We've got a shot at building a robotic lawn mower for one of the big garden-machine brands. They'd sell it under their own name to people with lawns up to 3,000 m² and expect 10,000 a year. You know how they work: every autumn they sit us down and want a few percent off. So it has to leave our factory for under €450, batteries included, and I'd like bought parts that more than one supplier can make.

It cuts 290 mm wide. Owners set the cutting height themselves, without tools, from 30 to 50 mm at least. It climbs 40% slopes and runs 6 hours on a charge at an average draw of 43 W. It stays outside all season and gets hosed down, so IPX5. It will run into trees and pots at full speed, and should back off when it touches something with more than 20 N. One person carries it to the shed: 14 kg at most, and it has to fit in 600 x 430 x 300 mm. No blade change more than once a season. Dealers want to swap batteries without taking the cutting gear off. It stays inside a buried boundary wire and charges in the brand's existing dock. It drives in nose first against two sprung contacts, 60 mm apart and 86 mm above the ground, which press with 10 N each and give 29.4 V at up to 8 A.

Safety is where they won't bend. It has to pass IEC 60335-2-107. That means a 12 mm test finger can't reach the blade from any side, there's a stop you can hit with a flat hand, and the blade stands still within 2 seconds of hitting it or of lifting the machine.

The designer's answer:

I start with the loads at the limit of 14 kg, or 137 N. On a 40% slope (21.8°) the climb takes 137 × 0.371 = 51 N, and I allow 11.5 N for rolling in grass. I assume that two thirds of the weight rests on the rear wheels and that the centre of gravity is 130 mm up. On a 349 mm wheelbase, the rear share is then 0.67 + 0.4 × 130/349 = 0.82 nose up. Nose down, the front carries 0.48, or 61 N. One front wheel taking all of that, three times over in a knock, sees 183 N. I use 200 N.

**Where a 290 mm blade fits**

Between the driven wheels, the blade needs 5.5 mm of air and about 7 mm of guard on each side, plus two wheels of 65 mm: 290 + 25 + 130 = 445 mm. That breaks the 430 mm limit. So the blade's axis goes 179 mm ahead of the rear axle, with driven wheels behind and casters in front. The machine is then 386 mm wide and steers by the difference in wheel speed. Steered front wheels would need a third drive.

Each 156 mm wheel needs 62.5 × 0.078 / 2 = 2.4 N m. A 42 mm brushless motor with an 80:1 planetary gearbox is rated at 4.2 N m and 60 rpm, which gives 0.49 m/s. The tyre's middle stands 37 mm outside the mounting face, so 52 N on a wheel makes 1.9 N m. Four screws on a 44 mm square take that easily, at about 22 N each. The gearbox's own bearings carry the wheel, and its maker must confirm them.

For the cutter I weigh a disc with loose razor knives against one rigid blade. The knives draw less power but need changing several times a season. I take a four-point star of 2 mm stainless spring steel, stamped, with both edges of every arm ground. It runs straight on a 120 W motor at 3,000 rpm, with a tip speed of 46 m/s.

The dock's 29.4 V means seven lithium cells in series, 25.9 V nominal, and 43 W × 6 h = 258 Wh. Two 5 Ah packs would give 259 Wh, with no reserve for ageing or cold. I take two of 7 Ah, or 363 Wh, with 3.5 Ah cells in cases of the same size, at a higher price and some 50 g more each. They lie flat behind the blade motor. On top of it, their 42 mm would take the 263 mm height to 305.

**Raising a running motor through a wet floor**

The whole blade motor slides, in a cup that passes through a wiper seal in the floor. Lifting the body instead would move wheels, dock contacts and guards. The cup runs on two 8 mm rods, driven by an M8 screw through 20 and 40 teeth. A 190 rpm gearmotor gives 95 rpm × 1.25 mm, or 2 mm/s. The carriage weighs about 18 N and the drive is rated at 100 N. The screw stands 49 mm off the rods' line and the guide is 40 mm long, so it jams only above a friction of 40/(2 × 49) = 0.41. Polymer bushes stay well below that. The thread locks itself, so the height holds without current.

The cup is die-cast aluminium, because at full load it must shed about 30 W. At the highest cut only some 0.010 m² of it hangs in the blade's draught. At 40 W/m²K that is 75 K above the air, against about 55 K at a 45 mm cut. A 3 mm nylon wall would add 0.003/(0.3 × 0.010) × 30 = 30 K. The motor has a 120 °C cut-out.

**One dry room, and a guard that stands in the grass**

Tub and deck are glass-filled polypropylene, injection moulded. Tub, deck and guards come to about 2.6 kg. In aluminium at the same walls they would weigh 6.2 kg and take the machine to 16 kg. Lid, cover and front axle are ASA, which bears sun unpainted. At 10,000 a year, moulds pay. They ask for walls of 2.5 to 3.2 mm, about 1° of draft and rounded roots. The tub's rim bridges the narrow waist on each side as a carrying handle.

A 4 mm sponge cord, squeezed to 2.6 mm, seals the lid. Its eleven screws come from below through wells, and the deck has holes for the driver. Batteries therefore come out with the blade in place: lid off, the board's plugs out and four clamp screws undone, and clamp and main board lift away together.

Two combs and a rear guard, in glass-filled nylon, ring the blade. Their teeth reach down to 22 mm, 3 mm under the lowest cut. Gaps are 6 to 7 mm between comb teeth, about 10 mm beside the rear guard's screws and 11 mm where it meets the combs.

**A nose that rocks, bumps and docks**

A rigid front axle would lift a wheel on rough lawn and lose grip. Mine rocks ±4° on a steel pin, which covers 270 × tan 4° = 19 mm between the casters. The pin is 15 mm thick because one 6 mm lead for sensors and charging runs through its 9 mm bore, potted. Load alone would allow a thinner one.

Each caster hangs on one bent 8 mm stainless rod. A fork with separate stem and axle means more pieces and a tool, and the price rules it out. At the elbow the stress is at most 1.33 × 200 × 47.4/50.3 = 251 MPa, with 1.33 for the tight bend, against a yield of 450. The clip groove in the stem, with its notch and a knock from ahead, has still to be worked out.

For touch, a floating outer shell would feel every side, but it adds a large moulding and its joints. I take a 70 x 42 mm pad on two springs of 1.6 N/mm, preloaded 3.5 mm. A magnet trips its sensor after 1.2 mm, at 2 × 1.6 × 4.7 = 15 N. The main board's accelerometer must catch knocks beside the pad. At full speed the machine brings ½ × 14 × 0.49² = 1.7 J and the springs take only 0.07 J. The rest goes through the pad's rim into a webbed wall, at an estimated 950 N still to be tested.

The stop button is 52 mm across and stands highest on the machine. It carries two magnets over two sensors, so a lost magnet or a broken wire also stops the drives. When the machine is lifted, each caster drops 6 mm away from its own sensor. Both dropping cuts the drivers' supply without the processor. A key switch under the tail parts the packs from all motors.

Gearmotors, blade motor, packs, bearings, seals and screws are bought in common sizes. Power and signal leads plug into the main board above the packs, and the blade motor's cable hangs in a loop for the 35 mm stroke.

Assembly starts with gearmotors, switch and pivot pin in the tub. The cutting unit drops in from above, then packs, clamp and board, then the lid with cover and keypad. Deck, guards, blade and wheels follow. The front axle is built on the bench, slides onto its pin and gets its cap last.

**Against the brief**

- 290 mm cut: met. It ends 48 mm inside the widest point, so a strip stays along walls.
- Height: met, 25 to 60 mm against 30 to 50, and a motor sets it, without tools.
- 40% slope: torque met, 2.4 of 4.2 N m. It needs a grip of about 0.6 on grass: to be tested.
- 6 hours: to be tested. New packs give 363/43 = 8.4 h on paper and, with a fifth worn off, 2 × 25.9 × 7 × 0.8/43 = 6.7 h. Packs of 5 Ah would give 6.0 h new and 4.8 h worn.
- 3,000 m²: to be tested. One charge of worn packs sweeps 0.29 × 0.49 × 3,600 × 6.7 = 3,430 m² before overlap.
- IPX5 and a season outdoors: to be tested, above all at the moving cup's wiper.
- 20 N touch: to be tested in the middle of the pad, where it takes 15 N plus friction. Missed beside it, where only the accelerometer acts. The floating shell must come after all.
- Full-speed knocks: to be tested with the shell, whose own stops then take them.
- Mass and size: to be checked again with the shell. Without it the machine is 12.6 kg and 534 x 386 x 263 mm; with it the mass may reach 12.6 + 1.4 = 14.0 kg, which leaves nothing under the limit, so shell or housing must get lighter.
- One blade a season: to be tested.
- Battery change: met.
- Boundary wire: two pick-up coils in the axle, range to be tested.
- Dock: position met, to be checked again with the shell, which must leave the contacts free and not strike the dock first. The contacts are 60 mm apart, with flat faces from 82 to 91 mm high. Each face is 9 mm wide, so whether the mower arrives within about 4 mm sideways is to be tested. Pressing against 2 × 10 N takes 20 × 0.078/2 = 0.8 of 4.2 N m at each wheel. Whether it stays there, and how warm the contacts get at 8 A, is open until measured.
- IEC 60335-2-107: missed, because of the finger guard and the lift by the tail.
- Flat-hand stop, and the blade's 2 s after it: to be tested, once the braking torque is worked out.
- Stop on lifting: missed at the tail, to be tested elsewhere. Lifting by the tail leaves the casters down, so only the tilt sensor sees it, and one that allows a 40% slope lets the rear wheels rise 349 × 0.371 = 130 mm from level ground, and twice that when it faces uphill. The shell must wrap the tail and cut the drivers' supply when it is lifted there.
- Finger guard: missed, to be tested again once changed. A 12 mm finger fits under teeth that end at 22 mm. The shell's lower edge must keep it off the blade. At the sides the 430 mm leave it only 215 − 145 = 70 mm from the blade, less than the finger's 80 mm, so there it must come down nearly as low as the teeth; how low has to be worked out.
- More than one supplier: to be confirmed for gearmotors, blade motor, radio module and packs. Bearings, seals and screws are standard sizes.
- €450: not costed, which must be done before release. The bent caster rods, the polypropylene housing and the common bought parts serve it. The shell, which takes the pad's place, and the 7 Ah packs work against it.

Two more weak spots are mine. The teeth stay at 22 mm whatever the cut, so they drag in tall grass; whether my 11.5 N for rolling covers that must be measured. And the cup runs hottest at the highest cut: 75 K above air of 30 °C makes 105 °C, more than its NBR wiper bears for long. The cup needs fins on its underside, clear of the wiper, or a lower power limit there, then a long run at full load.

**Fingers under the teeth, a hand at the tail**

The shell isn't yet in the model that follows. It may add 1.4 kg: a band of ASA 1.9 m round, 0.15 m high and 3 mm thick weighs 1.9 × 0.15 × 3 × 1.07 = 0.9 kg, and I guess 0.5 kg for its top and its mounts. The shell holds up the release.

design.py (build123d, millimetres) builds the pieces and their assembly, and ends with product, the parts list, where each made piece names the folder of its shop programs. Its other words: bodies: what moves as one, the first standing still; joins: how the copies of a body hold; joints: a tree, each at 0 in the pose drawn; holds_by: the pair that keeps a setting, or hand, or load; lifted: off the floor for this move; stops: copies that meet at the end of a range; couples: gears, screws, belts and cables; rolls: how it runs on the floor; springs: their two ends; cables: drawn only; order: each copy with the way it comes from, and how far; show: about six seconds of the product at work; along: threaded on before the wire is fixed; yearly: how many are made in a year; spec: the ratings, loads, sizes and flows of such a product; turn: leaves its place by turning; drives: what moves each axis; unit: two parts of one bought reducer or screw. Part 1 of 3:

FILE: design.py
"""Robotic lawn mower with a 290 mm star blade. x forward, y left, z up; origin on the ground under the rear axle."""
import math
from functools import cache

from build123d import *


# ---- Axes
WHEEL_R, WHEEL_IN, WHEEL_W = 78, 128, 62  # over the spikes; inner face; width to the hub's disc
BLADE_X = 179
CUT, CUT_LOW, CUT_HIGH = 45, 25, 60
PIVOT_Z, ROCK = 146, 4  # front axle
STEM_X, STEM_Y, TRAIL, CASTER_R, CASTER_W = 374, 135, 25, 45, 42
BUMP, STOP_TRAVEL, DROP = 4, 2.5, 6  # DROP: of each caster when the mower is lifted

# ---- Mouldings and their screws
WALL, SKIN, THIN, RIB, DRAFT = 3.2, 3, 2.5, 2, 1
COVE, ROOT, SHUT_OFF = 1.6, 0.7, 3.5  # radius where two walls meet, and at the roots of ribs and bosses; draft where steel shuts on steel
BOSS_D, PILOT, CLEAR, BOSS_H, WELL_D = 8, 3.1, 4.4, 11, 9.4  # for 3.9 screws
SMALL_BOSS_D, SMALL_PILOT, SMALL_CLEAR = 6.4, 2.3, 3.3  # for 2.9 screws
TIGHT = 0.08  # a press fit in a moulding wants 0.2, so every pressed part is also caught between shoulders or clips
GLUE_GAP, BARB, HOOK_L, HOOK_T = 0.1, 0.7, 6.8, 1.3  # glued seats, and the hooks of the wheel caps
MAGNET_SEAT, SEAL_SEAT = 6 + GLUE_GAP, 0.8

# ---- Plans: the left half from tail to nose, as x, y and corner radius
LID_PLAN = ((-93, 0, 300), (-65, 143, 13), (104, 143, 14), (160, 101, 14), (250, 88, 8), (261, 122, 10), (302, 119, 10), (333, 62, 20), (352, 41, 20), (359, 0, 120))
BAND_PLAN = (*LID_PLAN[:3], *LID_PLAN[5:])
GRIP_PLAN = ((131, 127.7, 1.6), (253.5, 111.4, 4), (247.4, 91.9, 4), (161.5, 104.3, 10))
GRIP_HOLLOW = ((110.5, 142.6, 1.8), (257, 123, 1.8), (254.4, 114.3, 1.8), (125.5, 131.4, 3))
COVER_PLAN = ((-103, 0, 300), (-71, 147, 8), (105, 143, 14), (161, 101, 14), (258, 88, 12), (268, 132, 9), (332, 123, 18), (349, 65, 16), (370, 41, 16), (378, 0, 120))
KEEL_PLAN = ((-44, 0, 200), (-35, 92, 8), (130, 92, 0))
BEAM_PLAN = ((387, 0, 300), (384, 58, 30), (372, 76, 30), (347, 154, 7), (391, 154, 9), (422, 51, 6), (431, 38, 10), (437, 0, 130))
CHIN_PLAN = ((398.5, 55, 6), (470, 55, 0))
DECK_TOP_PLAN = ((60, 142, 4), (152, 101, 20), (250, 92, 14), (314, 55, 14), (320, 0, 100))
DECK_PLAN = ((60, 174, 14), (165, 172, 200), (251, 168, 20), (332, 61, 20), (341, 0, 100))
GUARD_PLAN = ((22.5, 80, 14), (88, 126, 10), (88, 200, 0), (300, 200, 0))  # the middle line of the rear guard
POD_PLAN = ((-74, 48, 14), (74, 48, 14))
DRUM_PLAN = ((-43, 28, 12), (-14, 61, 10), (20, 61, 12), (86, 41, 12))

# ---- Top cover and lid
CROWN = ((-110, 213), (-70, 234), (-30, 248), (10, 255), (50, 256.5), (90, 254.5), (130, 251), (170, 246), (210, 239), (250, 230.5), (290, 221.5), (330, 212.5), (370, 203.5), (410, 194))
CAMBER = 5  # fall of the crown 160 from the middle
COVER_H, ROOF_DROP, LID_STEP, LID_STEP_H = 6, 6.4, 1.2, 19
COVER_SCREWS = ((-15, 95), (105, 88), (300, 82))
LID_SCREWS = ((-68, 0), (-47, 123), (99, 120), (200, 75), (286, 97), (315, 46))
CORD, GROOVE_H, CORD_SET = 4, 5, 2.6  # the lid's sponge gasket, squeezed 35%

# ---- Tub
RIM_X, RIM_Z, RAKE, BAND_H, BAND_OUT, BAND_BEVEL, TUB_IN = 110, 192, 2, 18, 3.5, 1.2, 3.3
FLOOR_Z, ARCH_Z, KEEL_Z, KEEL_X = 116, 162, 49, 27
ARCH, ARCH_R = ((-150, ARCH_Z), (40, ARCH_Z), (112, 93)), 2.5  # its slope runs on through the floor
FLOOR = FLOOR_Z + WALL
MOUNT_Y, MOUNT_PITCH, GEARBOX_D, GEARBOX_L, WHEEL_MOTOR_L, FLANGE_T = 120, 44, 42, 54, 50, 3
NOSE_IN, NOSE_OUT, HORN_Y, HORN_Z, HORN_D, HORN_END = 349, 379, 30, 128, 16, 393
PIN_SEAL_D, PIN_SEAL_L, SEAL_LEAD_L, SEAL_LEAD = 16.4, 2, 1.4, 20  # the seat of the pivot's O-ring; length and angle of its lead-in to ISO 3601-2
POST_Y, POST_Z, POST_D, POST_END, POST_GAP, NOSE_W = 50, 125, 13, 382.4, 0.4, 124  # posts that back the front axle against knocks
DECK_SCREWS = ((115.4, 66), (286, 40))
VENT_AT, RADIO_AT, RADIO_PITCH, RADIO_Z = (-58, -84), (5, 113), 56, 176
SWITCH_AT, SWITCH_D, SWITCH_L, SWITCH_PAD = (-51, 97), 19, 34, (161.8, 165.9)  # the main switch, with its key under the tail

# ---- Packs, clamp and main board
PACK, PACK_X, PACK_Y = (135, 70, 42), 43.5, 43
CLAMP_Z, CLAMP_WELLS, CLAMP_SCREWS = 165.7, ((33, 0), (92, 0)), ((-52, 50),)
MAIN_AT, MAIN_SIZE, BOARD_T = (46, 0, 177), (124, 156), 1.6
MAIN_HOLES = ((-57, 73), (57, 73), (0, 73), (-57, 0), (57, 0))
MAIN_WINDOWS = tuple(((x - MAIN_AT[0], y), 6.4) for x, y in CLAMP_WELLS)  # for a driver: clamp and board lift off the packs together
SOCKETS = {"left wheel": (-52, 22), "right wheel": (-52, -22), "radio": (-53, 56), "blade": (51, 24), "left pack": (51, -16), "right pack": (51, -34), "charge": (51, -54),
           "main switch": (17.5, -36), "keypad": (-22, 72), "front": (18, 72), "lift": (40, 62), "home": (54, 54)}

# ---- Cutting unit
BLADE_D, BLADE_T, BLADE_ROOT, BLADE_KNEE, BLADE_TIP, BEVEL = 290, 2, 32, (92, 25), 8, 25
HUB_D, HUB_FLANGE, HUB_NECK, HUB_H, HUB_PILOT, HUB_PCD, SHAFT_D, HUB_SET_Z = 50, 8, 22, 16, 16, 36, 8, 12
CUP_UP, CUP_D, CUP_H, MOTOR_D, MOTOR_L, MOTOR_PCD, MOTOR_PILOT = 19, 71, 105, 62, 74, 46, 22
EAR_Z, EAR_TOP, NUT_Z, NUT_PCD = 87, 127, 94, 16  # a guide 40 long slides freely under the lead screw, 49 off its line
ROD_Y, ROD_D, ROD_L, LEAD_X, LEAD_D, LEAD_PITCH, JOURNAL = 48, 8, 95, 49, 8, 1.25, 5
ROD_FLOAT, TIE_AT = 0.8, (-37, 10)  # the right rod floats sideways, to suit the left one
DRUM_TOP, DRUM_FEET, LIFT_MOTOR_AT, LIFT_MOTOR_PITCH, HOME_AT = 196, ((-40, 52), (60, 58)), (67, 24), 17, (32, -30)
MODULE, GEAR_TEETH, PINION_TEETH, GEAR_Z, GEAR_W = 1, 40, 20, 199, 7
WIPER_D, WIPER_H = 82, 7
LOW_STOP, HIGH_STOP = CUT_LOW + CUP_UP + EAR_Z, CUT_HIGH + CUP_UP + EAR_TOP
ROD_FOOT, LEAD_FOOT, LEAD_NECK = FLOOR + 1.3, FLOOR + 1.3, DRUM_TOP - SKIN - 5

# ---- Keypad pod
POD_X, POD_Z, POD_H, POD_RAKE, POD_SEAT, POD_COVE, FILM_T = 194, 222, 35.5, 2.6, 1.7, 1, 0.25
STOP_AT, STOP_D, STOP_TOP = 23, 52, 42
STOP_FLOOR, STOP_STEM, STEM_END, STEM_SEAL, STOP_MAGNET, DRAIN_AT = 29, 8, 4, 8.5, 16, (41, 30.3)  # the greased stem is guided over 27, so a push at the rim doesn't lock it
KEY_X, KEY_PITCH, KEY_Y, KEY_D, LAMPS, RAIN_AT = -28, 30, 28, 18, ((-45, 0), (-18, 0)), (62, 3.5)
POD_SCREWS, KEYPAD_HOLES, KEYPAD_Z, KEYPAD_SIZE = ((-63, 36), (63, 36)), ((-28, 10), (50, 28)), 22.5, (112, 82)
KEYPAD_PLUG, RAIN_PADS = -36, (53, 1.8)

# ---- Deck and combs
DECK_Z, DECK_BEVEL, SKIRT_Z, DECK_TAIL, RAIL_H, RAIL_W, TOOTH_PITCH, TOOTH_W, TOOTH_D, TOOTH_CORE, TEETH = 73, (7, 10), 57, 83, 4.5, 7.4, 11.5, 5.4, 6.6, 2.2, 31
COMB_Z = CUT_LOW - 3  # the teeth reach 3 below the blade at its lowest cut, all round
SLOTS = (((137, 122), (116, 142), (103, 160)), ((165, 117), (145, 136), (127, 159)), ((198, 110), (172, 133), (152, 158)),
         ((224, 106), (198, 132), (177, 157)), ((253, 105), (229, 132), (205, 156)), ((273, 99), (265, 121), (238, 152)))
SLOT_W, HUMP_AT, HUMP_D, HUMP_TOP, HUMP_BLEND, COMB_WELL = 5.5, (162, 71), 80, 132, 3, (283, 116)
COMB_GAPS = (1, 6, 17, 23, 30)  # the gaps between teeth, counted from the nose, that have a screw
GUARD_SCREWS, GUARD_TEETH, GUARD_RAIL, GUARD_WALL, DRIVER_D = ((GUARD_PLAN[0][0], 55), (GUARD_PLAN[2][0], 160)), (9, 12), 8.6, 3.4, 9  # teeth between the inner screws, and on to each outer one

# ---- Front axle
BEAM_Z, SEAM_Z, CHIN_Z, BEAM_LEAN, CAP_Z, CAP_RAKE = 113, 163, 80, 2.5, 183.5, 5
BEAM_STEP, CAP_DIP, LAP = (125, 0.6), (56, 61, 1.2), (1.6, 3)  # step round the wings: height, depth; dip in the cap: half widths, depth; lap in the seam: skirt, height
PAD_W, PAD_H, PAD_Z, PAD_X, PAD_POST_Y = 70, 42, 128, 438.5, 24
PAD_WALL_X, PAD_MAGNET_Z, BUSH_X, BUSH_L, PIN_D, PIN_THREAD, PIN_BORE = 420, 116, 381.5, 20, 15, 14, 9
PAD_WALL_T, PAD_WEB_Y, PAD_WEB_T = 3.4, 38.2, 4.2  # the wall that stops the pad, and the two webs that hang it on the skin, at their roots
PIVOT_BOX = (390.9, 401.7, 28)  # the box that carries the bush's far end: back of its hollow, front, width
PIN_AF, PIN_FLATS_END = 12.5, 371  # the flats that keep the pin from turning in the tub
TOWER_FOOT, STEM_BUSHES, AXLE_BEARINGS = 99, (105, 138), (7, 26)  # bearing places
STEM_TOP, DROP_SENSOR_Z, DROP_SENSOR_PITCH = 150, 152, 24
STEM_D, STEM_BEND, ELBOW, ROD_BEND, CLIP_GROOVE = 8, 93.5, (10, -32, 73), 12, (7.6, 0.9)  # grooves for DIN 471 circlips
COIL_AT, COIL_Z, CAP_SCREW_AT = (394, 71), 88, (387, 93)
CONTACT_Y, CONTACT_W, CONTACT_T, CONTACT_HOLES, CONTACT_X, CONTACT_H = 30, 9, 1, (406.5, 414), 430.2, 11
CHIN_DRAINS, WING_DRAINS, COIL_L = ((424.6, 0), (413, 40.5)), ((405, 61), (382, 113)), 28
COUPLING_AT, COUPLING_TURN, COUPLING_D, COUPLING_L, STRUT_Y = (419, 22, 156), 15, 12, 44, 53  # the sealed plug and socket of the axle's lead
FRONT_AT, FRONT_SIZE, FRONT_HOLES, FRONT_LEAD, COIL_PADS = (410, 0, 103), (14, 72), ((0, 14),), 25, (1.2, 34)

# ---- Wheels
RIM_R, DISC_R, CAP_R, SHAFT_AF, HEX_END, SPIKE_ROWS, TYRE_W = 55, 57, 30, 12, 24, 16, 58
TREAD = ((66, 0), (68.5, 22), (66.5, 44), (63.5, 52.5), (57, TYRE_W))
SPIKES = ((0.5, 7.5), (0.5, 20.5), (0, 33.5), (0, 48))  # share of a pitch, place across the tread
STRETCH, RIM_LIP, CAP_HOOK = 1.2, (56.6, 3.5), (25, 13)  # of the tyre on its rim; the lip that keeps it on; radius and width of the cap's hooks
CASTER_RIM, CASTER_DISC, CASTER_GROOVES = 31, 33, 16

RIM = Plane((RIM_X, 0, RIM_Z)).rotated((0, RAKE, 0))
POD = Location((POD_X, 0, POD_Z), (0, POD_RAKE, 0))
COUPLING = Plane(COUPLING_AT, x_dir=(0, 0, 1), z_dir=Vector(0, 1, 0).rotate(Axis.Z, COUPLING_TURN)).location
CAP_TOP = Plane((388, 0, CAP_Z)).rotated((0, CAP_RAKE, 0))
CUT_OUT = Mode.SUBTRACT


# ---------------------------------------------------------------- Shapes that many pieces use
def tan(degrees):
    return math.tan(math.radians(degrees))


def polar(r, degrees):
    return r * math.cos(math.radians(degrees)), r * math.sin(math.radians(degrees))


def pairs(*places):
    """Each place and its twin on the right side."""
    return [(p[0], side * p[1], *p[2:]) for p in places for side in ((1, -1) if p[1] else (1,))]


def both(*shapes):
    return [*shapes, *(shape.mirror(Plane.XZ) for shape in shapes)]


def whole(half):
    return (*half, *((x, -y, r) for x, y, r in reversed(half) if y))


def oblong(length, width, r, x=0, y=0):
    return tuple((x + i * length / 2, y + j * width / 2, r) for i, j in ((-1, 1), (1, 1), (1, -1), (-1, -1)))


def hexagon(af):
    return tuple((*polar(af / math.sqrt(3), -60 * k), 0) for k in range(6))


def outline(plan, inset=0.0, z=0.0):
    """A clockwise plan with its corners rounded, moved inward by inset."""
    corners, ends, edges = [Vector(x, y, z) for x, y, _ in plan], [], []
    for k, corner in enumerate(corners):
        a, b = (corner - corners[k - 1]).normalized(), (corners[(k + 1) % len(plan)] - corner).normalized()
        middle, convex = Vector(a.Y + b.Y, -a.X - b.X), 1 if a.cross(b).Z < 0 else -1
        corner = corner + middle * (inset / (1 + a.dot(b)))
        r, turn = plan[k][2] and max(plan[k][2] - convex * inset, 0.6), math.acos(a.dot(b)) / 2
        ends.append((corner - a * (r * math.tan(turn)), corner + middle.normalized() * (convex * r * (1 / math.cos(turn) - 1)), corner + b * (r * math.tan(turn))))
    for k, (start, middle, end) in enumerate(ends):
        if plan[k][2]:
            edges.append(Edge.make_three_point_arc(start, middle, end))
        edges.append(Edge.make_line(end, ends[(k + 1) % len(plan)][0]))
    return Wire(edges)


def drafted(plan, z0, z1, inset=0.0, draft=DRAFT):
    """A prism that narrows from z0 to z1."""
    return Solid.make_loft([outline(plan, inset, z0), outline(plan, inset + abs(z1 - z0) * tan(draft), z1)], ruled=True)


def turned(*profile):
    """A solid of revolution about z through (radius, height)."""
    return Solid.revolve(Face(Wire.make_polygon([(r, 0, z) for r, z in profile])), 360, Axis.Z)


def peg(d, z0, z1, at=(0, 0), draft=0.6):
    """A round boss or core pin, d across at z0, that narrows toward z1."""
    return Pos(*at) * turned((0, z0), (d / 2, z0), (d / 2 - abs(z1 - z0) * tan(draft), z1), (0, z1))


def boss(d, tip, root, at=(0, 0), draft=0.6):
    """A boss that is d across at its tip and grows toward its root."""
    return peg(d, tip, root, at, -draft)


def bore(d, mouth, end, at=(0, 0), lead=0.4, draft=0.0):
    """A hole with a lead-in at its mouth."""
    way = math.copysign(lead, end - mouth)
    return Pos(*at) * turned((0, mouth - way), (d / 2 + 2 * lead, mouth - way), (d / 2, mouth + way), (d / 2 - abs(end - mouth) * tan(draft), end), (0, end))


def screw_hole(d, mouth, end, at=(0, 0)):
    """The cored hole of a tapping screw, d across half-way down the thread."""
    return bore(d + 0.1, mouth, end, at, draft=0.55)


def hole(d, z0, z1, at=(0, 0)):
    return peg(d, z0, z1, at, 0)


def rod_seats(d, mouth, end):
    """A round seat for the left guide rod, and a slot for the right one."""
    y0, y1, r = -ROD_Y - ROD_FLOAT / 2, -ROD_Y + ROD_FLOAT / 2, ROD_D / 2 + 0.05
    return [bore(d, mouth, end, (0, ROD_Y)), bore(2 * r, mouth, end, (0, y0)).fuse(bore(2 * r, mouth, end, (0, y1)), brick(-r, r, y0, y1, mouth, end))]


def bearing_seat(d, mouth, end, at=(0, 0), lead=0.4):
    """A drafted bore with six straight crush ribs."""
    start = mouth - math.copysign(1, end - mouth)
    return [bore(d - TIGHT, mouth, end, at, lead), peg(d + 0.7, start, end, at) - [Location(at, 60 * k) * rib((-d, 0), (d, 0), end, start, 1.6) for k in range(3)]]


def hooks(r, width):
    """Two snap hooks under a cap, for a bore of radius r. Their ramps let go when the cap is prised."""
    r -= 0.1
    ring = turned((r, 1), (r, 0.1 - HOOK_L), (r + BARB, -0.4 - HOOK_L), (r + BARB, -0.8 - HOOK_L), (r - 0.4, -2.7 - HOOK_L), (r - HOOK_T + 0.2, -2.7 - HOOK_L), (r - HOOK_T - 0.1, 1))
    return ring & drafted(oblong(width, 200, 0), 1, -3 - HOOK_L)


def rib(a, b, z0, z1, t=RIB, draft=0.55, r=0):
    """A rib from a to b, t thick at its root z0; r rounds its ends."""
    way = Vector(*b) - Vector(*a)
    return Location((Vector(*a) + Vector(*b)) / 2, math.degrees(math.atan2(way.Y, way.X))) * drafted(oblong(way.length, t, r), z0, z1, draft=draft)


def brick(x0, x1, y0, y1, z0, z1):
    return Solid.make_box(abs(x1 - x0), abs(y1 - y0), abs(z1 - z0), Plane((min(x0, x1), min(y0, y1), min(z0, z1))))


def sharp(solid, low=-500, high=500, inside=True):
    """The sharp inside corners of a solid that lie between two heights, or its sharp outside edges."""
    found, first = ShapeList(), {}
    for face in solid.faces():
        for edge in face.edges():
            if first.setdefault(edge, face) != face and all(low - 0.01 < (edge @ t).Z < high + 0.01 for t in (0, 0.5, 1)):
                a, b = face.normal_at(edge @ 0.5), first[edge].normal_at(edge @ 0.5)
                if a.dot(b) < 0.8 and solid.is_inside(edge @ 0.5 + (a - b) * 0.1) == inside:
                    found.append(edge)
    return found


def rounded(shape, radius, low=-500, high=500):
    """A solid with its edges rounded between two heights. Cut from a piece, it leaves round corners."""
    solid = shape.solid()
    return solid.fillet(radius, sharp(solid, low, high, inside=False))


def under(plane, lift=0.0):
    return plane.location * brick(-600, 600, -300, 300, -400, lift)


def across(profile, reach=200):
    """A side view (x, z) drawn out along y."""
    return Solid.extrude(Face(Wire.make_polygon([(x, -reach, z) for x, z in profile])), (0, 2 * reach, 0))


def forward(y, z):
    """The place of a feature whose own z runs along x."""
    return Plane((0, y, z), x_dir=(0, 1, 0), z_dir=(1, 0, 0)).location


def outward(side, x=0, y=0, z=WHEEL_R):
    """The place of a feature whose own z runs out to the left (1) or right (-1)."""
    return Plane((x, side * y, z), x_dir=(1, 0, 0), z_dir=(0, side, 0)).location


def crown_z(x, y):
    (x0, z0), (x1, z1) = next(pair for pair in zip(CROWN, CROWN[1:]) if pair[1][0] >= x)
    return z0 + (z1 - z0) * (x - x0) / (x1 - x0) - CAMBER * (y / 160) ** 2


def tooth(foot):
    """A guard's tooth, from just above the foot of its rail down to the tips."""
    return drafted(oblong(TOOTH_W, TOOTH_D, 1.2), foot + 1, COMB_Z, draft=1.2)


def flats(d, af, z0, z1):
    """A round with two flats."""
    return hole(d, z0, z1) & brick(-af / 2, af / 2, -d, d, z0 - 1, z1 + 1)


def guard_teeth():
    """The places of the rear guard's teeth: three even rows between its four screws."""
    path = outline(whole(GUARD_PLAN))
    stations = [path.param_at_point((x, y, 0)) for x, y in sorted(pairs(*GUARD_SCREWS), key=lambda at: at[1])]
    places, room = [], (TOOTH_W + DRIVER_D) / 2 / path.length
    for start, end, count in zip(stations, stations[1:], (GUARD_TEETH[1], *GUARD_TEETH)):
        span = (end - start) % 1 - 2 * room
        places += [(start + room + span * k / (count - 1)) % 1 for k in range(count)]
    return [Location(path @ t, math.degrees(math.atan2((path % t).Y, (path % t).X))) for t in places]


def comb_place(pitches):
    """A place on the line of the teeth, counted from the nose; its own y points out of the deck."""
    path = outline(whole(DECK_PLAN), 4.5)
    t = path.param_at_point(path.distance_to_with_closest_points((500, 0, 0))[1]) - pitches * TOOTH_PITCH / path.length
    return Location(path @ t, math.degrees(math.atan2((path % t).Y, (path % t).X)))


COMB_SCREWS = [tuple((comb_place(k) * Pos(0, -0.9)).position)[:2] for k in COMB_GAPS]
NUT_HOLES = pairs((LEAD_X, NUT_PCD / 2))
LID_SEATS = [(x, y, round(crown_z(x, y) - ROOF_DROP - 15)) for x, y in pairs(*LID_SCREWS)]
COVER_SEATS = [(x, y, round(crown_z(x, y) - 12)) for x, y in pairs(*COVER_SCREWS)]
SENSOR_POSTS = pairs(*((STEM_X + k * DROP_SENSOR_PITCH / 2, STEM_Y) for k in (-1, 1)))
STOP_MAGNETS = [(k * STOP_MAGNET, 0) for k in (1, -1)]
KEYS = pairs((KEY_X - KEY_PITCH / 2, KEY_Y), (KEY_X + KEY_PITCH / 2, KEY_Y))
MOUNT_HOLES = pairs((-MOUNT_PITCH / 2, MOUNT_PITCH / 2), (MOUNT_PITCH / 2, MOUNT_PITCH / 2))
RADIO_HOLES = [(RADIO_AT[0] + k * RADIO_PITCH / 2, RADIO_AT[1]) for k in (-1, 1)]
LIFT_MOTOR_HOLES = [(LIFT_MOTOR_AT[0], LIFT_MOTOR_AT[1] + k * LIFT_MOTOR_PITCH / 2) for k in (-1, 1)]
MOTOR_HOLES = [polar(MOTOR_PCD / 2, 45 + 90 * k) for k in range(4)]
HUB_HOLES = [polar(HUB_PCD / 2, 45 + 90 * k) for k in range(4)]


# ---------------------------------------------------------------- The skin; with an inset, the room inside it
@cache
def crown(drop=0.0):
    """All that lies under the top cover's surface."""
    sections = []
    for x, z in CROWN:
        left, right = Vector(x, 160, z - drop - CAMBER), Vector(x, -160, z - drop - CAMBER)
        feet = [right, Vector(x, -160, 150), Vector(x, 160, 150), left]
        sections.append(Wire([Edge.make_three_point_arc(left, (x, 0, z - drop), right), *(Edge.make_line(a, b) for a, b in zip(feet, feet[1:]))]))
    return Solid.make_loft(sections)


@cache
def cover_skin(inset=0.0):
    return drafted(whole(COVER_PLAN), 180, 270, inset - 0.7) & crown(inset)


@cache
def lid_skin(inset=0.0, cove=0.0):
    """With a cove, the room's edges under the roof are rounded."""
    foot = drafted(whole(LID_PLAN), 170, 230, inset - 0.2, 0.6) & under(RIM, LID_STEP_H - inset)
    top = drafted(whole(LID_PLAN), 170, 270, inset + LID_STEP - 0.4)
    pod_seat = rounded(drafted([(x + POD_X + 0.6, y, r) for x, y, r in whole(POD_PLAN)], 270, 205, -3.4 - inset) - under(Plane(POD), -inset), POD_COVE + inset, high=POD_Z + 10)
    dimples = [peg(SMALL_BOSS_D + 3 + 2 * inset, z + 12, z - inset, (x, y), 2) for x, y, z in COVER_SEATS]
    if not cove:
        return ((foot + top) & crown(ROOF_DROP + inset)) - pod_seat - dimples
    top = (top & crown(ROOF_DROP + inset)) - pod_seat
    top = top.fillet(cove, max(top.faces().filter_by(GeomType.BSPLINE), key=lambda face: face.area).edges())
    return top + (foot & crown(ROOF_DROP + inset + cove + 1)) - dimples


@cache
def tub_skin(inset=0.0):
    def arch(y, rise):
        points = [(x + inset * 0.4, y, z + inset + rise * (z - FLOOR_Z) / (ARCH_Z - FLOOR_Z)) for x, z in ARCH]
        wire = Wire.make_polygon([*points, (points[-1][0], y, 0), (points[0][0], y, 0)])
        return wire.fillet_2d(ARCH_R + inset, wire.vertices().sort_by_distance(points[1])[:1])

    wheel_room = Solid.make_loft([arch(-200, 2), arch(-80, 0), arch(80, 0), arch(200, 2)], ruled=True) - drafted(whole(KEEL_PLAN), 175, -5, inset - 1.3)
    along_keel = [edge for edge in sharp(wheel_room, ARCH_Z - WALL, inside=False) if edge.center().X > ARCH[0][0] + WALL and abs(edge.center().Y) < MOUNT_Y]
    wheel_room = wheel_room.fillet(COVE + inset, along_keel)
    blade_room = rounded(across([(KEEL_X - inset, 0), (KEEL_X + 2 - inset, FLOOR_Z + inset), (600, FLOOR_Z + inset), (600, 0)]), COVE + inset, FLOOR_Z)
    return drafted(whole(LID_PLAN), 205, KEEL_Z + inset, TUB_IN + inset - 0.3) - wheel_room - blade_room


def lid_wells(wall=0.0, roof=0.0):
    """The deep wells in which the lid's screws go up from below."""
    return [peg(WELL_D + 2 * wall, z - SKIN + roof, FLOOR_Z - 5, (x, y), -0.6) for x, y, z in LID_SEATS]


@cache
def deck_skin(inset=0.0):
    edge, top, (wide, high) = whole(DECK_PLAN), whole(DECK_TOP_PLAN), DECK_BEVEL
    knee = inset and (DECK_Z - SKIRT_Z + inset * 2 / 3) * tan(SHUT_OFF) - 0.5  # the skirt's inside leans more, for its open tail
    bevel, roof = DECK_Z + high - inset * 0.8, FLOOR_Z - inset

    def slope(drop, inward=0.0):
        share = drop / (roof - bevel)
        plan = [tuple(a + (b - a) * share for a, b in zip(*corners)) for corners in zip(top, edge)]
        return outline(plan, inset * 0.35 + share * (wide + inset * 0.35) + inward, roof - drop)

    skirt = [outline(edge, inset - 0.5, SKIRT_Z - inset), outline(edge, inset + knee, DECK_Z - inset / 3), outline(edge, wide + inset * 0.7, bevel)]
    if not inset:
        return Solid.make_loft([*skirt, slope(0)], ruled=True)
    return Solid.make_loft([*skirt, slope(COVE)], ruled=True) + Solid.make_loft([slope(COVE), slope(0.5, 0.4), slope(0, 2)])  # the inside blends into the roof


def deck_hump(inset=0.0):
    hump = peg(HUMP_D - 2 * inset, 100, HUMP_TOP - inset, HUMP_AT, 1.5)
    hump = hump.fillet(HUMP_BLEND - inset * 0.8, hump.edges().filter_by(GeomType.CIRCLE).sort_by(Axis.Z)[-1:])
    if not inset:
        return hump - rounded(drafted(whole(LID_PLAN), 140, FLOOR_Z, TUB_IN), ROOT, high=FLOOR_Z)
    beside_tub = (brick(115, 210, 85, 140, 95, HUMP_TOP - inset) - drafted(whole(LID_PLAN), 140, 90, TUB_IN - inset)).solid()
    return hump & rounded(beside_tub, THIN / 2, low=HUMP_TOP - inset)


@cache
def beam_skin(inset=0.0):
    top, foot = SEAM_Z + inset, CHIN_Z + inset
    leaning = [(x - (SEAM_Z - foot) * tan(BEAM_LEAN) * (k > 3), y, r) for k, (x, y, r) in enumerate(BEAM_PLAN)]
    body = Solid.make_loft([outline(whole(BEAM_PLAN), inset, top), outline(whole(leaning), inset + (top - foot) * tan(DRAFT), foot)], ruled=True)
    (back, wide, r), (front, _, _) = CHIN_PLAN
    chin = Solid.make_loft([outline(whole(((back - 0.2, wide + 1.5, r), (front, wide + 1.5, 0))), inset, BEAM_Z + 7), outline(whole(((back + 0.8, wide - 9, r), (front, wide - 9, 0))), inset, CHIN_Z - 10)], ruled=True)
    return body - rounded(brick(300, 460, -200, 200, CHIN_Z - 5, BEAM_Z + inset) - chin, COVE, BEAM_Z)


@cache
def cap_skin(inset=0.0):
    def raked(wire, fall):
        rise = CAP_TOP.origin.Z + CAP_TOP.origin.X * tan(CAP_RAKE) - fall
        return wire.transform_geometry(Matrix([[1, 0, 0, 0], [0, 1, 0, 0], [-tan(CAP_RAKE), 0, 1, rise], [0, 0, 0, 1]]))

    plan, (flat, wide, depth) = whole(BEAM_PLAN), CAP_DIP
    dip = Face(Wire.make_polygon([(-60, y, z - inset) for y, z in ((flat, -depth), (2 * wide - flat, depth), (2 * wide - flat, 9), (flat - 2 * wide, 9), (flat - 2 * wide, depth), (-flat, -depth))]))
    body = Solid.make_loft([outline(plan, inset, SEAM_Z - inset), raked(outline(plan, inset + 0.4), 4 + inset * 0.4), raked(outline(plan, 4 + inset * 0.4), inset)], ruled=True)
    return body - CAP_TOP.location * Solid.extrude(dip, (120, 0, 0))


@cache
def pod_skin(inset=0.0):
    body = drafted(whole(POD_PLAN), POD_SEAT - inset, POD_H - inset, inset - 0.8, 1.5)
    return body.fillet(3 - inset * 0.9, body.edges().group_by(Axis.Z)[-1])


@cache
def pad_skin(inset=0.0):
    """The bumper pad, face up: its own z runs along the mower's x."""
    face = Solid.make_cylinder(130 - inset, 80, Plane((0, -40, PAD_X - 130), z_dir=(0, 1, 0)))
    return drafted(oblong(PAD_W, PAD_H, 4 + inset / 5), PAD_X - 13 - inset, PAD_X + 1, inset) & face


# ---------------------------------------------------------------- Housing
def pin_seat():
    """The pivot pin's hole, round at its mouth and with two flats further in."""
    return flats(PIN_THREAD + 0.2, PIN_AF + 0.15, NOSE_IN - 1, NOSE_OUT) + bore(PIN_THREAD + 0.2, NOSE_OUT, PIN_FLATS_END - 1)


def pin_seal_seat():
    """The O-ring's seat behind a cone that is wider than the ring at its mouth, with both edges of the cone rounded."""
    r, throat = PIN_SEAL_D / 2, NOSE_OUT - SEAL_LEAD_L
    with BuildPart() as seat:
        with BuildSketch(Plane.XZ) as section:
            mouth = r + SEAL_LEAD_L * tan(SEAL_LEAD)
            Polygon((0, throat - PIN_SEAL_L), (r, throat - PIN_SEAL_L), (r, throat), (mouth, NOSE_OUT), (mouth + 1, NOSE_OUT), (mouth + 1, NOSE_OUT + 1), (0, NOSE_OUT + 1), align=None)
            fillet([section.vertices().sort_by_distance(at)[0] for at in ((r, throat), (mouth, NOSE_OUT))], 0.2)
        revolve(axis=Axis.Z)
    return seat.part


@cache
def make_tub():
    plan, at_lift = whole(LID_PLAN), Pos(BLADE_X, 0)
    with BuildPart() as band:
        add(drafted(whole(BAND_PLAN), 205, 160, -BAND_OUT - 0.15, 0.6) & under(RIM))
        chamfer(band.faces().sort_by(Axis.Z)[-1].edges(), BAND_BEVEL)
        add(under(RIM, -BAND_H), mode=CUT_OUT)
        add((drafted(plan, 160, 205, -0.9, 0.6) & under(RIM, -GROOVE_H - WALL)) - brick(322, 400, 0.5 - NOSE_W / 2, NOSE_W / 2 - 0.5, 150, 210), mode=CUT_OUT)
        add(drafted(plan, 160, 205, TUB_IN + 1.2, 0), mode=CUT_OUT)
        add(both(drafted(GRIP_PLAN, 160, 205, -0.3, 0.6), rounded(drafted(GRIP_HOLLOW, 160, 205, -0.3, 0.6) & under(RIM, -SKIN), COVE, 170)), mode=CUT_OUT)  # carrying handles
        add(Pos(0, 0, 176) * Rot(0, -0.7, 0) * Pos(0, 0, -4.2) * drafted(oblong(60, NOSE_W + 3, 0, 350), -20, 0, draft=3), mode=CUT_OUT)  # room over the pivot
    with BuildPart() as tub:
        add(tub_skin() & under(RIM))
        add(band.part)
        add(rounded(tub_skin(WALL), COVE, high=200), mode=CUT_OUT)
        add(drafted(plan, 205, 170, -1, 0.6) - drafted(plan, 169, 206, 3.5, 0.6) - under(RIM, -GROOVE_H), mode=CUT_OUT)  # gasket groove
        add([well - under(Plane.XY, (ARCH_Z if x < ARCH[1][0] else FLOOR_Z) + 2) for well, (x, y, z) in zip(lid_wells(THIN, SKIN), LID_SEATS)])
        fillet(sharp(tub.part, FLOOR, ARCH_Z + 2 * WALL), COVE)
        fillet([edge for edge in sharp(tub.part, 175, 177) if abs(edge.center().Y) < NOSE_W / 2 - 1 and edge.length > 3], COVE)
        add([*(rounded(well, ROOT, low=RIM_Z - BAND_H) for well in lid_wells()), *(hole(d, z - depth, z + 1, (x, y)) for x, y, z in LID_SEATS for d, depth in ((CLEAR, SKIN + 1), (6.7, SEAL_SEAT)))], mode=CUT_OUT)

        # Gearmotor mounts
        wall_y = KEEL_PLAN[1][1] - 2
        for side in (1, -1):
            add(outward(side) * boss(GEARBOX_D + 7, MOUNT_Y, wall_y))
            fillet(sharp(tub.part, KEEL_Z, 2 * WHEEL_R - KEEL_Z).sort_by_distance((0, side * wall_y, WHEEL_R))[0], COVE)
            with Locations(outward(side)):
                add([boss(BOSS_D, MOUNT_Y, wall_y, at) for at in MOUNT_HOLES])
                fillet(tub.edges(Select.NEW), ROOT)
                add([*(rib((x * 0.75, y * 0.75), (x * 0.92, y * 0.92), wall_y, MOUNT_Y - 2, 2.4) for x, y in MOUNT_HOLES)])
                add([peg(GEARBOX_D + 0.9, MOUNT_Y, wall_y - 4), bore(GEARBOX_D + 3.2, MOUNT_Y, MOUNT_Y - 2.6), *(screw_hole(PILOT, MOUNT_Y, wall_y + 2, at) for at in MOUNT_HOLES)], mode=CUT_OUT)

        # Pivot boss, the two horns that stop the front axle, and the two posts that back it
        add([drafted(oblong(3, 27, 0, NOSE_IN + 1.1), FLOOR - 1, PIVOT_Z - 12, draft=1.2), drafted(oblong(3, 26.2, 0, NOSE_IN + 1.5), PIVOT_Z - 13, PIVOT_Z + 12.5, draft=0)])
        horn = peg(HORN_D, HORN_END - 4, 340, draft=-0.6).fuse(peg(HORN_D, HORN_END - 4, HORN_END, draft=8))
        add([forward(0, PIVOT_Z) * boss(PIN_THREAD + 6.4, NOSE_OUT, NOSE_IN + 2), *both(forward(HORN_Y, HORN_Z) * horn - tub_skin(WALL / 2), forward(POST_Y, POST_Z) * boss(POST_D, POST_END, 328) - tub_skin(WALL / 2))])
        fillet(tub.edges(Select.NEW), 1.2)
        add(both(rib((325, HORN_Y), (352, HORN_Y), FLOOR - 1, 136, 2.6, r=1) & tub_skin(WALL / 3)))
        fillet(tub.edges(Select.NEW), ROOT)
        add(both(rib((321, POST_Y), (352, POST_Y), FLOOR - 1, 133, 2.6) & tub_skin(WALL / 3)))
        with Locations(forward(0, PIVOT_Z)):
            add([rib(polar(8.5, a), polar(20, a), NOSE_IN + 1.5, NOSE_OUT - 12, 2.6) for a in (0, 180, 270)])
            add([pin_seat(), pin_seal_seat()], mode=CUT_OUT)
        add(both(forward(HORN_Y, HORN_Z) * rounded(peg(HORN_D - 5, HORN_END, NOSE_IN + 2), COVE, high=NOSE_OUT), forward(POST_Y, POST_Z) * peg(POST_D - 5, POST_END, 328) - tub_skin(0.2)), mode=CUT_OUT)

        # Seats of the cutting unit
        with Locations(at_lift):
            add([boss(WIPER_D + 6, FLOOR_Z - WIPER_H, FLOOR_Z + 1), boss(21, LEAD_FOOT + 5, FLOOR - 1, (LEAD_X, 0)), *(boss(ROD_D + 5, LOW_STOP, FLOOR - 1, at) for at in pairs((0, ROD_Y))),
                 *(boss(BOSS_D, FLOOR + BOSS_H, FLOOR - 1, at) for at in pairs(*DRUM_FEET))])
            fillet(sharp(tub.part, FLOOR_Z, FLOOR_Z) + sharp(tub.part, FLOOR_Z - WIPER_H, FLOOR_Z - WIPER_H, inside=False), COVE)
            fillet([edge for edge in sharp(tub.part, FLOOR, FLOOR) if edge.is_closed], ROOT)
            add([bore(WIPER_D, FLOOR_Z - WIPER_H, FLOOR_Z), peg(CUP_D + 2.4, FLOOR + 1, FLOOR_Z - 1), *bearing_seat(16, LEAD_FOOT + 5, LEAD_FOOT, (LEAD_X, 0)), hole(13, LEAD_FOOT, FLOOR, (LEAD_X, 0)),
                 *rod_seats(ROD_D - TIGHT, LOW_STOP, ROD_FOOT), *(screw_hole(PILOT, FLOOR + BOSS_H, FLOOR - 0.5, at) for at in pairs(*DRUM_FEET))], mode=CUT_OUT)

        # Battery bay, bosses, vent and floor ribs
        side_y = PACK_Y + PACK[1] / 2 + 1.3
        floor_ribs = [((274, -78), (274, 78), 6)]
        for x0, y0, x1, y1, high in ((50, side_y, 108, side_y, 10), (50, 2 * PACK_Y - side_y, 68, 2 * PACK_Y - side_y, 10), (122.5, 20, 122.5, 92, 6), (274, 18, 338, 18, 5)):
            floor_ribs += [((x0, side * y0), (x1, side * y1), high) for side in (1, -1)]
        add([*(boss(BOSS_D, FLOOR + BOSS_H, FLOOR - 1, at) for at in (*CLAMP_WELLS, *pairs(*DECK_SCREWS))), *(peg(BOSS_D + 0.4, CLAMP_Z, CLAMP_Z - BOSS_H - 3, at) for at in pairs(*CLAMP_SCREWS)),
             *(boss(SMALL_BOSS_D, RADIO_Z, ARCH_Z + 2, at) for at in RADIO_HOLES),
             *(rib(a, b, FLOOR - 1, FLOOR + high, r=ROOT) for a, b, high in floor_ribs)])
        fillet(tub.edges(Select.NEW).filter_by_position(Axis.Z, FLOOR - 0.5, FLOOR + 0.01), ROOT)
        add([*(screw_hole(PILOT, FLOOR + BOSS_H, FLOOR - 0.5, at) for at in CLAMP_WELLS), *(screw_hole(PILOT, FLOOR_Z, FLOOR_Z + BOSS_H + 0.5, at) for at in pairs(*DECK_SCREWS)),
             *(screw_hole(PILOT, CLAMP_Z, CLAMP_Z - BOSS_H - 0.5, at) for at in pairs(*CLAMP_SCREWS)), *(screw_hole(SMALL_PILOT, RADIO_Z, ARCH_Z + WALL + 0.5, at) for at in RADIO_HOLES),
             hole(10, ARCH_Z - 1, ARCH_Z + WALL + 1, VENT_AT)], mode=CUT_OUT)

        # The main switch's level seat, and the rear guard's bosses in the keel
        add([*(boss(SWITCH_D + 9, face, ARCH_Z + 2, SWITCH_AT, 2) for face in SWITCH_PAD), *(boss(BOSS_D, KEEL_Z + BOSS_H + WALL, KEEL_Z + 2, at) for at in pairs(GUARD_SCREWS[0]))])
        add([Pos(*SWITCH_AT) * flats(SWITCH_D + 0.2, SWITCH_D - 1.3, ARCH_Z - 2, ARCH_Z + 6), *(screw_hole(PILOT, KEEL_Z, KEEL_Z + BOSS_H + 0.5, at) for at in pairs(GUARD_SCREWS[0]))], mode=CUT_OUT)
    return tub.part


@cache
def make_lid():
    with BuildPart() as lid:
        add(lid_skin())
        add([lid_skin(SKIN, COVE), under(RIM, CORD_SET - GROOVE_H)], mode=CUT_OUT)
        add([boss(BOSS_D, z, z + 20, (x, y)) & crown(ROOF_DROP + SKIN / 2) for x, y, z in LID_SEATS])
        fillet(lid.edges(Select.NEW), ROOT)
        add([*(screw_hole(PILOT, z, z + BOSS_H + 0.5, (x, y)) for x, y, z in LID_SEATS), *(hole(d, z + 1, z - depth, (x, y)) for x, y, z in COVER_SEATS for d, depth in ((SMALL_CLEAR, SKIN + 1), (5.4, SEAL_SEAT)))], mode=CUT_OUT)
        for at, d in (((-58, 0), 20), ((STOP_AT, 0), 12), *((at, CLEAR) for at in pairs(*POD_SCREWS))):  # keypad cable, stop stem and pod screws
            add(peg(d + 0.2, 232, 208, tuple((POD * Pos(*at, -SKIN / 2)).position)[:2]), mode=CUT_OUT)
    return lid.part


@cache
def make_cover():
    with BuildPart() as cover:
        add(cover_skin())
        add(drafted([(x + POD_X + 0.6, y, r) for x, y, r in whole(POD_PLAN)], 270, 205, -2.7), mode=CUT_OUT)
        fillet(max(cover.faces().filter_by(GeomType.BSPLINE), key=lambda face: face.area).edges(), 1.8)
        add([cover_skin(SKIN), crown(COVER_H)], mode=CUT_OUT)
        add([boss(SMALL_BOSS_D, z, z + 16, (x, y)) & crown(SKIN / 2) for x, y, z in COVER_SEATS])
        add([screw_hole(SMALL_PILOT, z, z + 8.5, (x, y)) for x, y, z in COVER_SEATS], mode=CUT_OUT)
    return cover.part


def slot(points, z, width):
    """The outline of a curved slot through three points."""
    return Wire(Edge.make_three_point_arc(*((x, y, z) for x, y in points))).offset_2d(width / 2)


@cache
def make_deck():
    with BuildPart() as deck:
        add(deck_skin())
        add(both(deck_hump()))
        add([deck_skin(WALL), *both(deck_hump(THIN))], mode=CUT_OUT)
        add(across([(40, 40), (DECK_TAIL - 0.5, 40), (DECK_TAIL + 0.8, 125), (40, 125)]), mode=CUT_OUT)
        add(both(*(Solid.make_loft([slot(points, 70, SLOT_W - 0.6), slot(points, FLOOR_Z + 1, SLOT_W + 0.6)], ruled=True) for points in SLOTS)), mode=CUT_OUT)
        add(both(*(post & deck_skin(WALL / 2) for post in (boss(10.6, SKIRT_Z, 105, COMB_WELL, 3), *(boss(SMALL_BOSS_D, SKIRT_Z, 105, at) for at in COMB_SCREWS)))))
        add(both(boss(6.6, SKIRT_Z + THIN, 105, COMB_WELL, 3.5), hole(SMALL_CLEAR, SKIRT_Z - 1, SKIRT_Z + 4, COMB_WELL), *(screw_hole(SMALL_PILOT, SKIRT_Z, SKIRT_Z + 17, at) for at in COMB_SCREWS)), mode=CUT_OUT)

        # The collar that keeps the wiper seal in the tub, and the screw holes
        ledge, at_blade = FLOOR_Z - WIPER_H - 0.1, (BLADE_X, 0)
        add(rounded(peg(WIPER_D + 13, FLOOR_Z - 1, ledge - THIN, at_blade, DRAFT), COVE + THIN, high=ledge))
        fillet(deck.edges(Select.NEW), COVE)
        add(rounded(peg(WIPER_D + 7.4, FLOOR_Z + 1, ledge, at_blade, DRAFT), COVE, high=ledge), mode=CUT_OUT)
        fillet(deck.edges(Select.NEW), COVE + THIN)
        add([hole(WIPER_D - 5, ledge + 1, ledge - THIN - 1, at_blade), *(hole(CLEAR, FLOOR_Z + 1, FLOOR_Z - 5, at) for at in pairs(*DECK_SCREWS))], mode=CUT_OUT)

        # Posts for the ends of the rear guard, and a driver's way to each lid screw
        add(both(boss(BOSS_D, KEEL_Z, 105, GUARD_SCREWS[1]) & deck_skin(WALL / 2).fuse(hole(BOSS_D + 2, KEEL_Z - 1, SKIRT_Z + 1, GUARD_SCREWS[1]))))
        add([*(screw_hole(PILOT, KEEL_Z, KEEL_Z + 36, at) for at in pairs(GUARD_SCREWS[1])), *(peg(DRIVER_D + 0.6, FLOOR_Z + 1, DECK_Z + 10, (x, y), DRAFT) for x, y, _ in LID_SEATS if x > DECK_TAIL)], mode=CUT_OUT)
    return deck.part


@cache
def make_comb_left():
    plan, foot, teeth = whole(DECK_PLAN), SKIRT_Z - RAIL_H, [comb_place(k + 0.5) for k in range(TEETH)]
    with BuildPart() as comb:
        add(drafted(plan, SKIRT_Z, foot, 0.8) - drafted(plan, foot - 1, SKIRT_Z + 1, 0.8 + RAIL_W))
        add(brick(DECK_TAIL + 1, 400, 2, 200, 0, 100), mode=Mode.INTERSECT)
        add([place * tooth(foot) for place in teeth])
        add([peg(SMALL_BOSS_D + 1, SKIRT_Z, SKIRT_Z - 14, COMB_WELL), *(peg(8, SKIRT_Z, foot, at) for at in COMB_SCREWS)])
        add([screw_hole(SMALL_PILOT, SKIRT_Z, SKIRT_Z - 12, COMB_WELL), *(hole(SMALL_CLEAR, SKIRT_Z + 1, foot - 1, at) for at in COMB_SCREWS)], mode=CUT_OUT)
        add([place * screw_hole(TOOTH_CORE, SKIRT_Z, foot - 1.5) for place in teeth if (place.position - Vector(COMB_WELL)).length > SMALL_BOSS_D], mode=CUT_OUT)  # cored roots, but for the one in the screw's boss
    return comb.part


@cache
def make_comb_right():
    with BuildPart() as comb:
        add(mirror(make_comb_left(), Plane.XZ, mode=Mode.PRIVATE))
    return comb.part


@cache
def make_rear_guard():  # it closes the ring of teeth behind the blade, and the lanes between keel and tyres
    plan, foot, top, end = whole(GUARD_PLAN), KEEL_Z - WALL, FLOOR_Z - WALL - 0.5, GUARD_SCREWS[1][1]
    with BuildPart() as wall:
        add(drafted(plan, KEEL_Z - 1, top, -GUARD_WALL / 2, 0.6) - drafted(plan, top + 1, KEEL_Z - 2, GUARD_WALL / 2 - 0.7, 0.6))
        add(across([(KEEL_X + 1.3, KEEL_Z - 1), (120, KEEL_Z - 1), (120, top), (KEEL_X + 2.4, top)]), mode=Mode.INTERSECT)
        under_deck = whole(((KEEL_Z - 1, end - 5.5, 0), (86, end - 6.3, 0), (top, 127, 0)))  # heights and half widths
        add(Solid.extrude(Face(Wire.make_polygon([(0, y, z) for z, y, _ in under_deck])), (120, 0, 0)), mode=Mode.INTERSECT)
    with BuildPart() as guard:
        add(drafted(plan, KEEL_Z, foot, -GUARD_RAIL / 2) - drafted(plan, foot - 1, KEEL_Z + 1, GUARD_RAIL / 2))
        add(brick(0, 120, -end, end, 0, 100), mode=Mode.INTERSECT)
        add([*wall.solids(), *(place * tooth(foot) for place in guard_teeth()), *(peg(GUARD_RAIL + 1, KEEL_Z, foot, at) for at in pairs(GUARD_SCREWS[1]))])
        add([hole(CLEAR, KEEL_Z + 1, foot - 1, at) for at in pairs(*GUARD_SCREWS)], mode=CUT_OUT)
        add([place * screw_hole(TOOTH_CORE, KEEL_Z, foot - 1.5) for place in guard_teeth() if place.position.X < KEEL_X - TOOTH_CORE], mode=CUT_OUT)  # cored roots, under the keel
    return guard.part


@cache
def make_battery_clamp():
    top, tail, (main_x, _, board_z) = CLAMP_Z + THIN, PACK_X - PACK[0] / 2 - 0.4, MAIN_AT
    posts = [(main_x + x, y) for x, y in pairs(*MAIN_HOLES)]
    with BuildPart() as clamp:
        add(drafted(whole(((-60, 58, 8), (-26, 79, 8), (113, 79, 8))), CLAMP_Z, top))
        add([*(rib((-22, y), (110, y), top - 1, top + 4.5) for y in (-56, -36, -16, 16, 36, 56)), *(rib((x, -76), (x, 76), top - 1, top + 4) for x in (-20, 2, 22, 52, 80)),
             *both(rib((tail - 1, 20), (tail - 1, 70), CLAMP_Z + 1, CLAMP_Z - 14)), *(boss(SMALL_BOSS_D, board_z, top - 1, at) for at in posts),
             *(boss(WELL_D + 3.8, FLOOR + BOSS_H, top, at) for at in CLAMP_WELLS)])
        fillet(sharp(clamp.part, CLAMP_Z, CLAMP_Z), THIN / 2)
        fillet(sharp(clamp.part, top, top), ROOT)
        add([*(boss(WELL_D - 0.4, FLOOR + BOSS_H + SKIN, top + 1, at) for at in CLAMP_WELLS), *(hole(CLEAR, top + 1, FLOOR, at) for at in (*CLAMP_WELLS, *pairs(*CLAMP_SCREWS))),
             *(screw_hole(SMALL_PILOT, board_z, top, at) for at in posts), drafted(oblong(15, 28, 5, -32), top + 1, CLAMP_Z - 1)], mode=CUT_OUT)
    return clamp.part


# ---------------------------------------------------------------- Keypad pod, about the middle of its seat
def pod_well(out=0.0):
    return peg(STOP_D + 2 + 2 * out, POD_H + 1, STOP_FLOOR - out, (STOP_AT, 0), 1)


def pod_drain():
    return outward(1, DRAIN_AT[0], 0, DRAIN_AT[1]) * boss(2.4, 17, 90, draft=0.55)

@cache
def make_pod():
    roof, at_stop = POD_H - THIN, (STOP_AT, 0)
    with BuildPart() as pod:
        add(pod_skin())
        add(pod_skin(THIN) - pod_well(THIN), mode=CUT_OUT)
        add(pod_well(), mode=CUT_OUT)
        add([*(boss(BOSS_D, 0, roof + 1, at) for at in pairs(*POD_SCREWS)), *(boss(SMALL_BOSS_D, KEYPAD_Z + BOARD_T, roof + 1, at) for at in pairs(*KEYPAD_HOLES)),
             boss(STOP_STEM + 5.4, STEM_END, STOP_FLOOR - 1, at_stop), boss(STOP_STEM + 4.2, POD_H, STOP_FLOOR - 1, at_stop)])

        # The fork that keeps the button's magnets over their sensors, and the well's drain
        add([*both(rib((STOP_AT + STOP_MAGNET - 4, 6.2), (STOP_AT + STOP_MAGNET + 4, 6.2), STOP_FLOOR - 1, POD_H - 1, 2.2)),
             rib((DRAIN_AT[0], 18), (DRAIN_AT[0], POD_PLAN[0][1] - 1), roof + 1, DRAIN_AT[1] - 2.9, 5.6) - pod_well(THIN / 2)])
        add(pod_drain(), mode=CUT_OUT)
        add([*(screw_hole(PILOT, 0, roof - 1.5, at) for at in pairs(*POD_SCREWS)), *(screw_hole(SMALL_PILOT, KEYPAD_Z + BOARD_T, roof + 0.1, at) for at in pairs(*KEYPAD_HOLES)),
             bore(STOP_STEM + 0.9, POD_H, STEM_SEAL - 1, at_stop, 0.3, 0.6), bore(STOP_STEM + 2.5, STEM_END, STEM_SEAL, at_stop, 0.3),
             *(hole(d, roof - 1, POD_H + 1, at) for d, places in ((KEY_D - 0.6, KEYS), (3 + GLUE_GAP, LAMPS), (2 + GLUE_GAP, pairs(RAIN_AT))) for at in places)], mode=CUT_OUT)
    return pod.part


FILM_HOLES = [((STOP_AT, 0), STOP_D + 2.4), *((at, 3.4) for at in (*LAMPS, *pairs(RAIN_AT)))]
FILM_INSET, GASKET_EDGES, GASKET_T = 3.4, (-1.4, 4.6), 2.5


@cache
def make_film():  # it is closed over the four keys, which are printed on it, and its adhesive seals the pod's roof
    with BuildPart() as film:
        extrude(Face(outline(whole(POD_PLAN), FILM_INSET)), FILM_T, dir=(0, 0, 1))
        add([hole(d, -1, 1, at) for at, d in FILM_HOLES], mode=CUT_OUT)
    return film.part


@cache
def make_pod_gasket():
    with BuildPart() as gasket:
        extrude(Face(outline(whole(POD_PLAN), GASKET_EDGES[0]), [outline(whole(POD_PLAN), GASKET_EDGES[1])]), GASKET_T, dir=(0, 0, 1))
    return gasket.part


@cache
def make_key_mat():
    roof, board, ends = POD_H - THIN, KEYPAD_Z + BOARD_T, [(k * KEY_PITCH / 2, 0) for k in (-1, 1)]
    with BuildPart() as mat:
        with BuildSketch(Plane.XY.offset(roof)):
            SlotCenterToCenter(KEY_PITCH, KEY_D + 6)
        extrude(amount=-1.2)
        add([peg(KEY_D, roof, POD_H, at, 2) for at in ends])
        fillet(mat.edges().group_by(Axis.Z)[-1], 0.8)
        add([turned((2.6, roof - 2), (KEY_D / 2 - 1.2, roof - 2), (KEY_D / 2 - 1.4, POD_H - 1.2), (2.8, POD_H - 1.2)).moved(Pos(*at)) for at in ends], mode=CUT_OUT)
        add([*(peg(5.2, roof - 1, board + 5.2, at, 3) for at in ends), *(peg(4.4, roof - 1, board, at, 3) for at in pairs((0, 8.5)))])  # plungers and feet
    return mat.part


@cache
def make_stop_button():
    r, foot, inside = STOP_D / 2, STOP_FLOOR + STOP_TRAVEL, STOP_TOP - 3
    with BuildPart() as button:
        with BuildSketch(Plane.XZ):
            with BuildLine():
                Polyline((3, STOP_TOP), (0, STOP_TOP), (0, inside), (8.5, inside), (r - 3, inside - 1.4), (r - 2.4, foot), (r, foot), (r, foot + 1.6), (r - 0.2, STOP_TOP - 3.6))
                RadiusArc((r - 0.2, STOP_TOP - 3.6), (r - 2.6, STOP_TOP - 1.2), -2.5)
                RadiusArc((r - 2.6, STOP_TOP - 1.2), (3, STOP_TOP), -180)
            make_face()
        revolve(axis=Axis.Z)
        add([boss(STOP_STEM, STEM_END, inside + 1), *(boss(9.4, foot + 0.5, inside, at) for at in STOP_MAGNETS)])  # stem and magnet seats
        add([screw_hole(PILOT, STEM_END, inside - 2), *(cut for at in STOP_MAGNETS for cut in (bore(MAGNET_SEAT, foot + 0.5, foot + 3.5, at, 0.3), peg(4.4, foot + 3, inside - 0.8, at)))], mode=CUT_OUT)
    return button.part


# ---------------------------------------------------------------- Rear wheel: z runs outward from its inner face
def hook_windows():
    (r, width), foot = CAP_HOOK, WHEEL_W - HOOK_L - 1
    return turned((r - 2.6, WHEEL_W), (r, WHEEL_W), (r + 0.08, foot), (r - 2.7, foot)) & drafted(oblong(width + 1.2, 200, 0), foot - 1, WHEEL_W + 1)


def hex_socket():
    """A drafted hexagon with two straight crush ribs on each flat, which grip the shaft over its whole length."""
    ribs = [Rot(0, 0, 30 + 60 * k) * rib((-SHAFT_AF, y), (SHAFT_AF, y), HEX_END + 1, 0, 1.7) for k in range(3) for y in (-2.1, 2.1)]
    return [drafted(hexagon(SHAFT_AF - TIGHT), HEX_END, 1, draft=0), *(drafted(hexagon(SHAFT_AF + 0.4), HEX_END, 1, draft=-0.55) - ribs).solids(), peg(SHAFT_AF + 3.6, 1.99, 4, draft=45)]


@cache
def make_wheel_hub():
    face, (lip_r, lip_z), catch = WHEEL_W, RIM_LIP, CAP_HOOK[0]
    with BuildPart() as hub:
        add(turned((0, face), (CAP_R + 2, face), (DISC_R - 1.5, face - 1.2), (DISC_R, face - 2.2), (DISC_R, TYRE_W), (RIM_R, TYRE_W), (RIM_R - 0.5, lip_z), (lip_r, lip_z), (lip_r - 1, 1),
                   (RIM_R - 2.9, 1), (RIM_R - 3.5, face - 4.4), (CAP_R, face - WALL), (0, face - WALL)))

        # Boss and ribs, keys for the tyre, the ring on which the cap hooks, and the hexagon
        add(boss(19.6, 2, face - 1))
        with PolarLocations(0, 8, 22.5):
            add(rib((9, 0), (RIM_R - 2, 0), face - 2.5, 12, 2.6))
        fillet([edge for edge in sharp(hub.part) if edge.length > 4 and math.hypot(edge.start_point().X, edge.start_point().Y) < RIM_R - 2], 1.4)
        with PolarLocations(0, 4):
            add(rib((RIM_R - 1.5, 0), (RIM_R + 1.9, 0), TYRE_W, lip_z - 0.2, 3.4))
        add(turned((catch - 0.6, face - 1), (catch + 2, face - 1), (catch + 1.9, face - HOOK_L), (catch - 0.5, face - HOOK_L)))
        add([hook_windows(), *hex_socket(), hole(5.5, HEX_END - 1, HEX_END + 5),
             peg(14.4, face - 3.4, HEX_END + WALL), bore(14.4, face, face - 3.4)], mode=CUT_OUT)
    return hub.part


@cache
def make_hub_cap():
    with BuildPart() as cap:
        with BuildSketch(Plane.XZ):
            with BuildLine():
                Polyline((3, 3), (0, 3), (0, 0), (5.4, 0), (5.5, -3), (6.7, -3), (7.1, -2), (7.1, 0), (CAP_R, 0), (CAP_R, 1.3), (CAP_R - 0.6, 1.8))
                RadiusArc((CAP_R - 0.6, 1.8), (3, 3), -300)
            make_face()
        revolve(axis=Axis.Z)
        add(hooks(*CAP_HOOK))
    return cap.part


@cache
def make_tyre():
    tip = math.sqrt(WHEEL_R ** 2 - 2 ** 2)
    with BuildPart() as tyre:
        with BuildSketch(Plane.XZ):
            with BuildLine():
                ThreePointArc(*TREAD[:3])
                ThreePointArc(*TREAD[2:])
                Polyline(TREAD[-1], (RIM_R - STRETCH, TYRE_W), (RIM_R - STRETCH - 0.5, RIM_LIP[1]), (RIM_LIP[0] + 0.1, RIM_LIP[1]), (RIM_LIP[0] + 0.2, 0), TREAD[0])
            make_face()
        revolve(axis=Axis.Z)
        spikes = []
        for share, z in SPIKES:
            root = 58.5 if z > 45 else 65
            flare = tip - root
            sections = [outline(oblong(4 + 0.86 * flare, 7.5 + 0.36 * flare, 3.2), z=root), outline(oblong(4, 7.5, 1.2, 0, -1.5 * (z > 45)), z=tip)]
            spike = Plane((0, 0, z), x_dir=(1, 0, 0), z_dir=(0, 1, 0)).location * Solid.make_loft(sections, ruled=True)
            spikes += [Rot(0, 0, (k + share) * 360 / SPIKE_ROWS) * spike for k in range(SPIKE_ROWS)]
        add(spikes)
        with PolarLocations(0, 4):  # keyways
            add(rib((RIM_R - 3, 0), (RIM_R + 2, 0), TYRE_W + 1, 1, 3.6), mode=CUT_OUT)
        with PolarLocations(0, SPIKE_ROWS, 180 / SPIKE_ROWS):  # cells that let the tread flex
            add(drafted(oblong(4.4, 15, 1.6, 60.2), -1, 44, draft=0.6), mode=CUT_OUT)
    return tyre.part
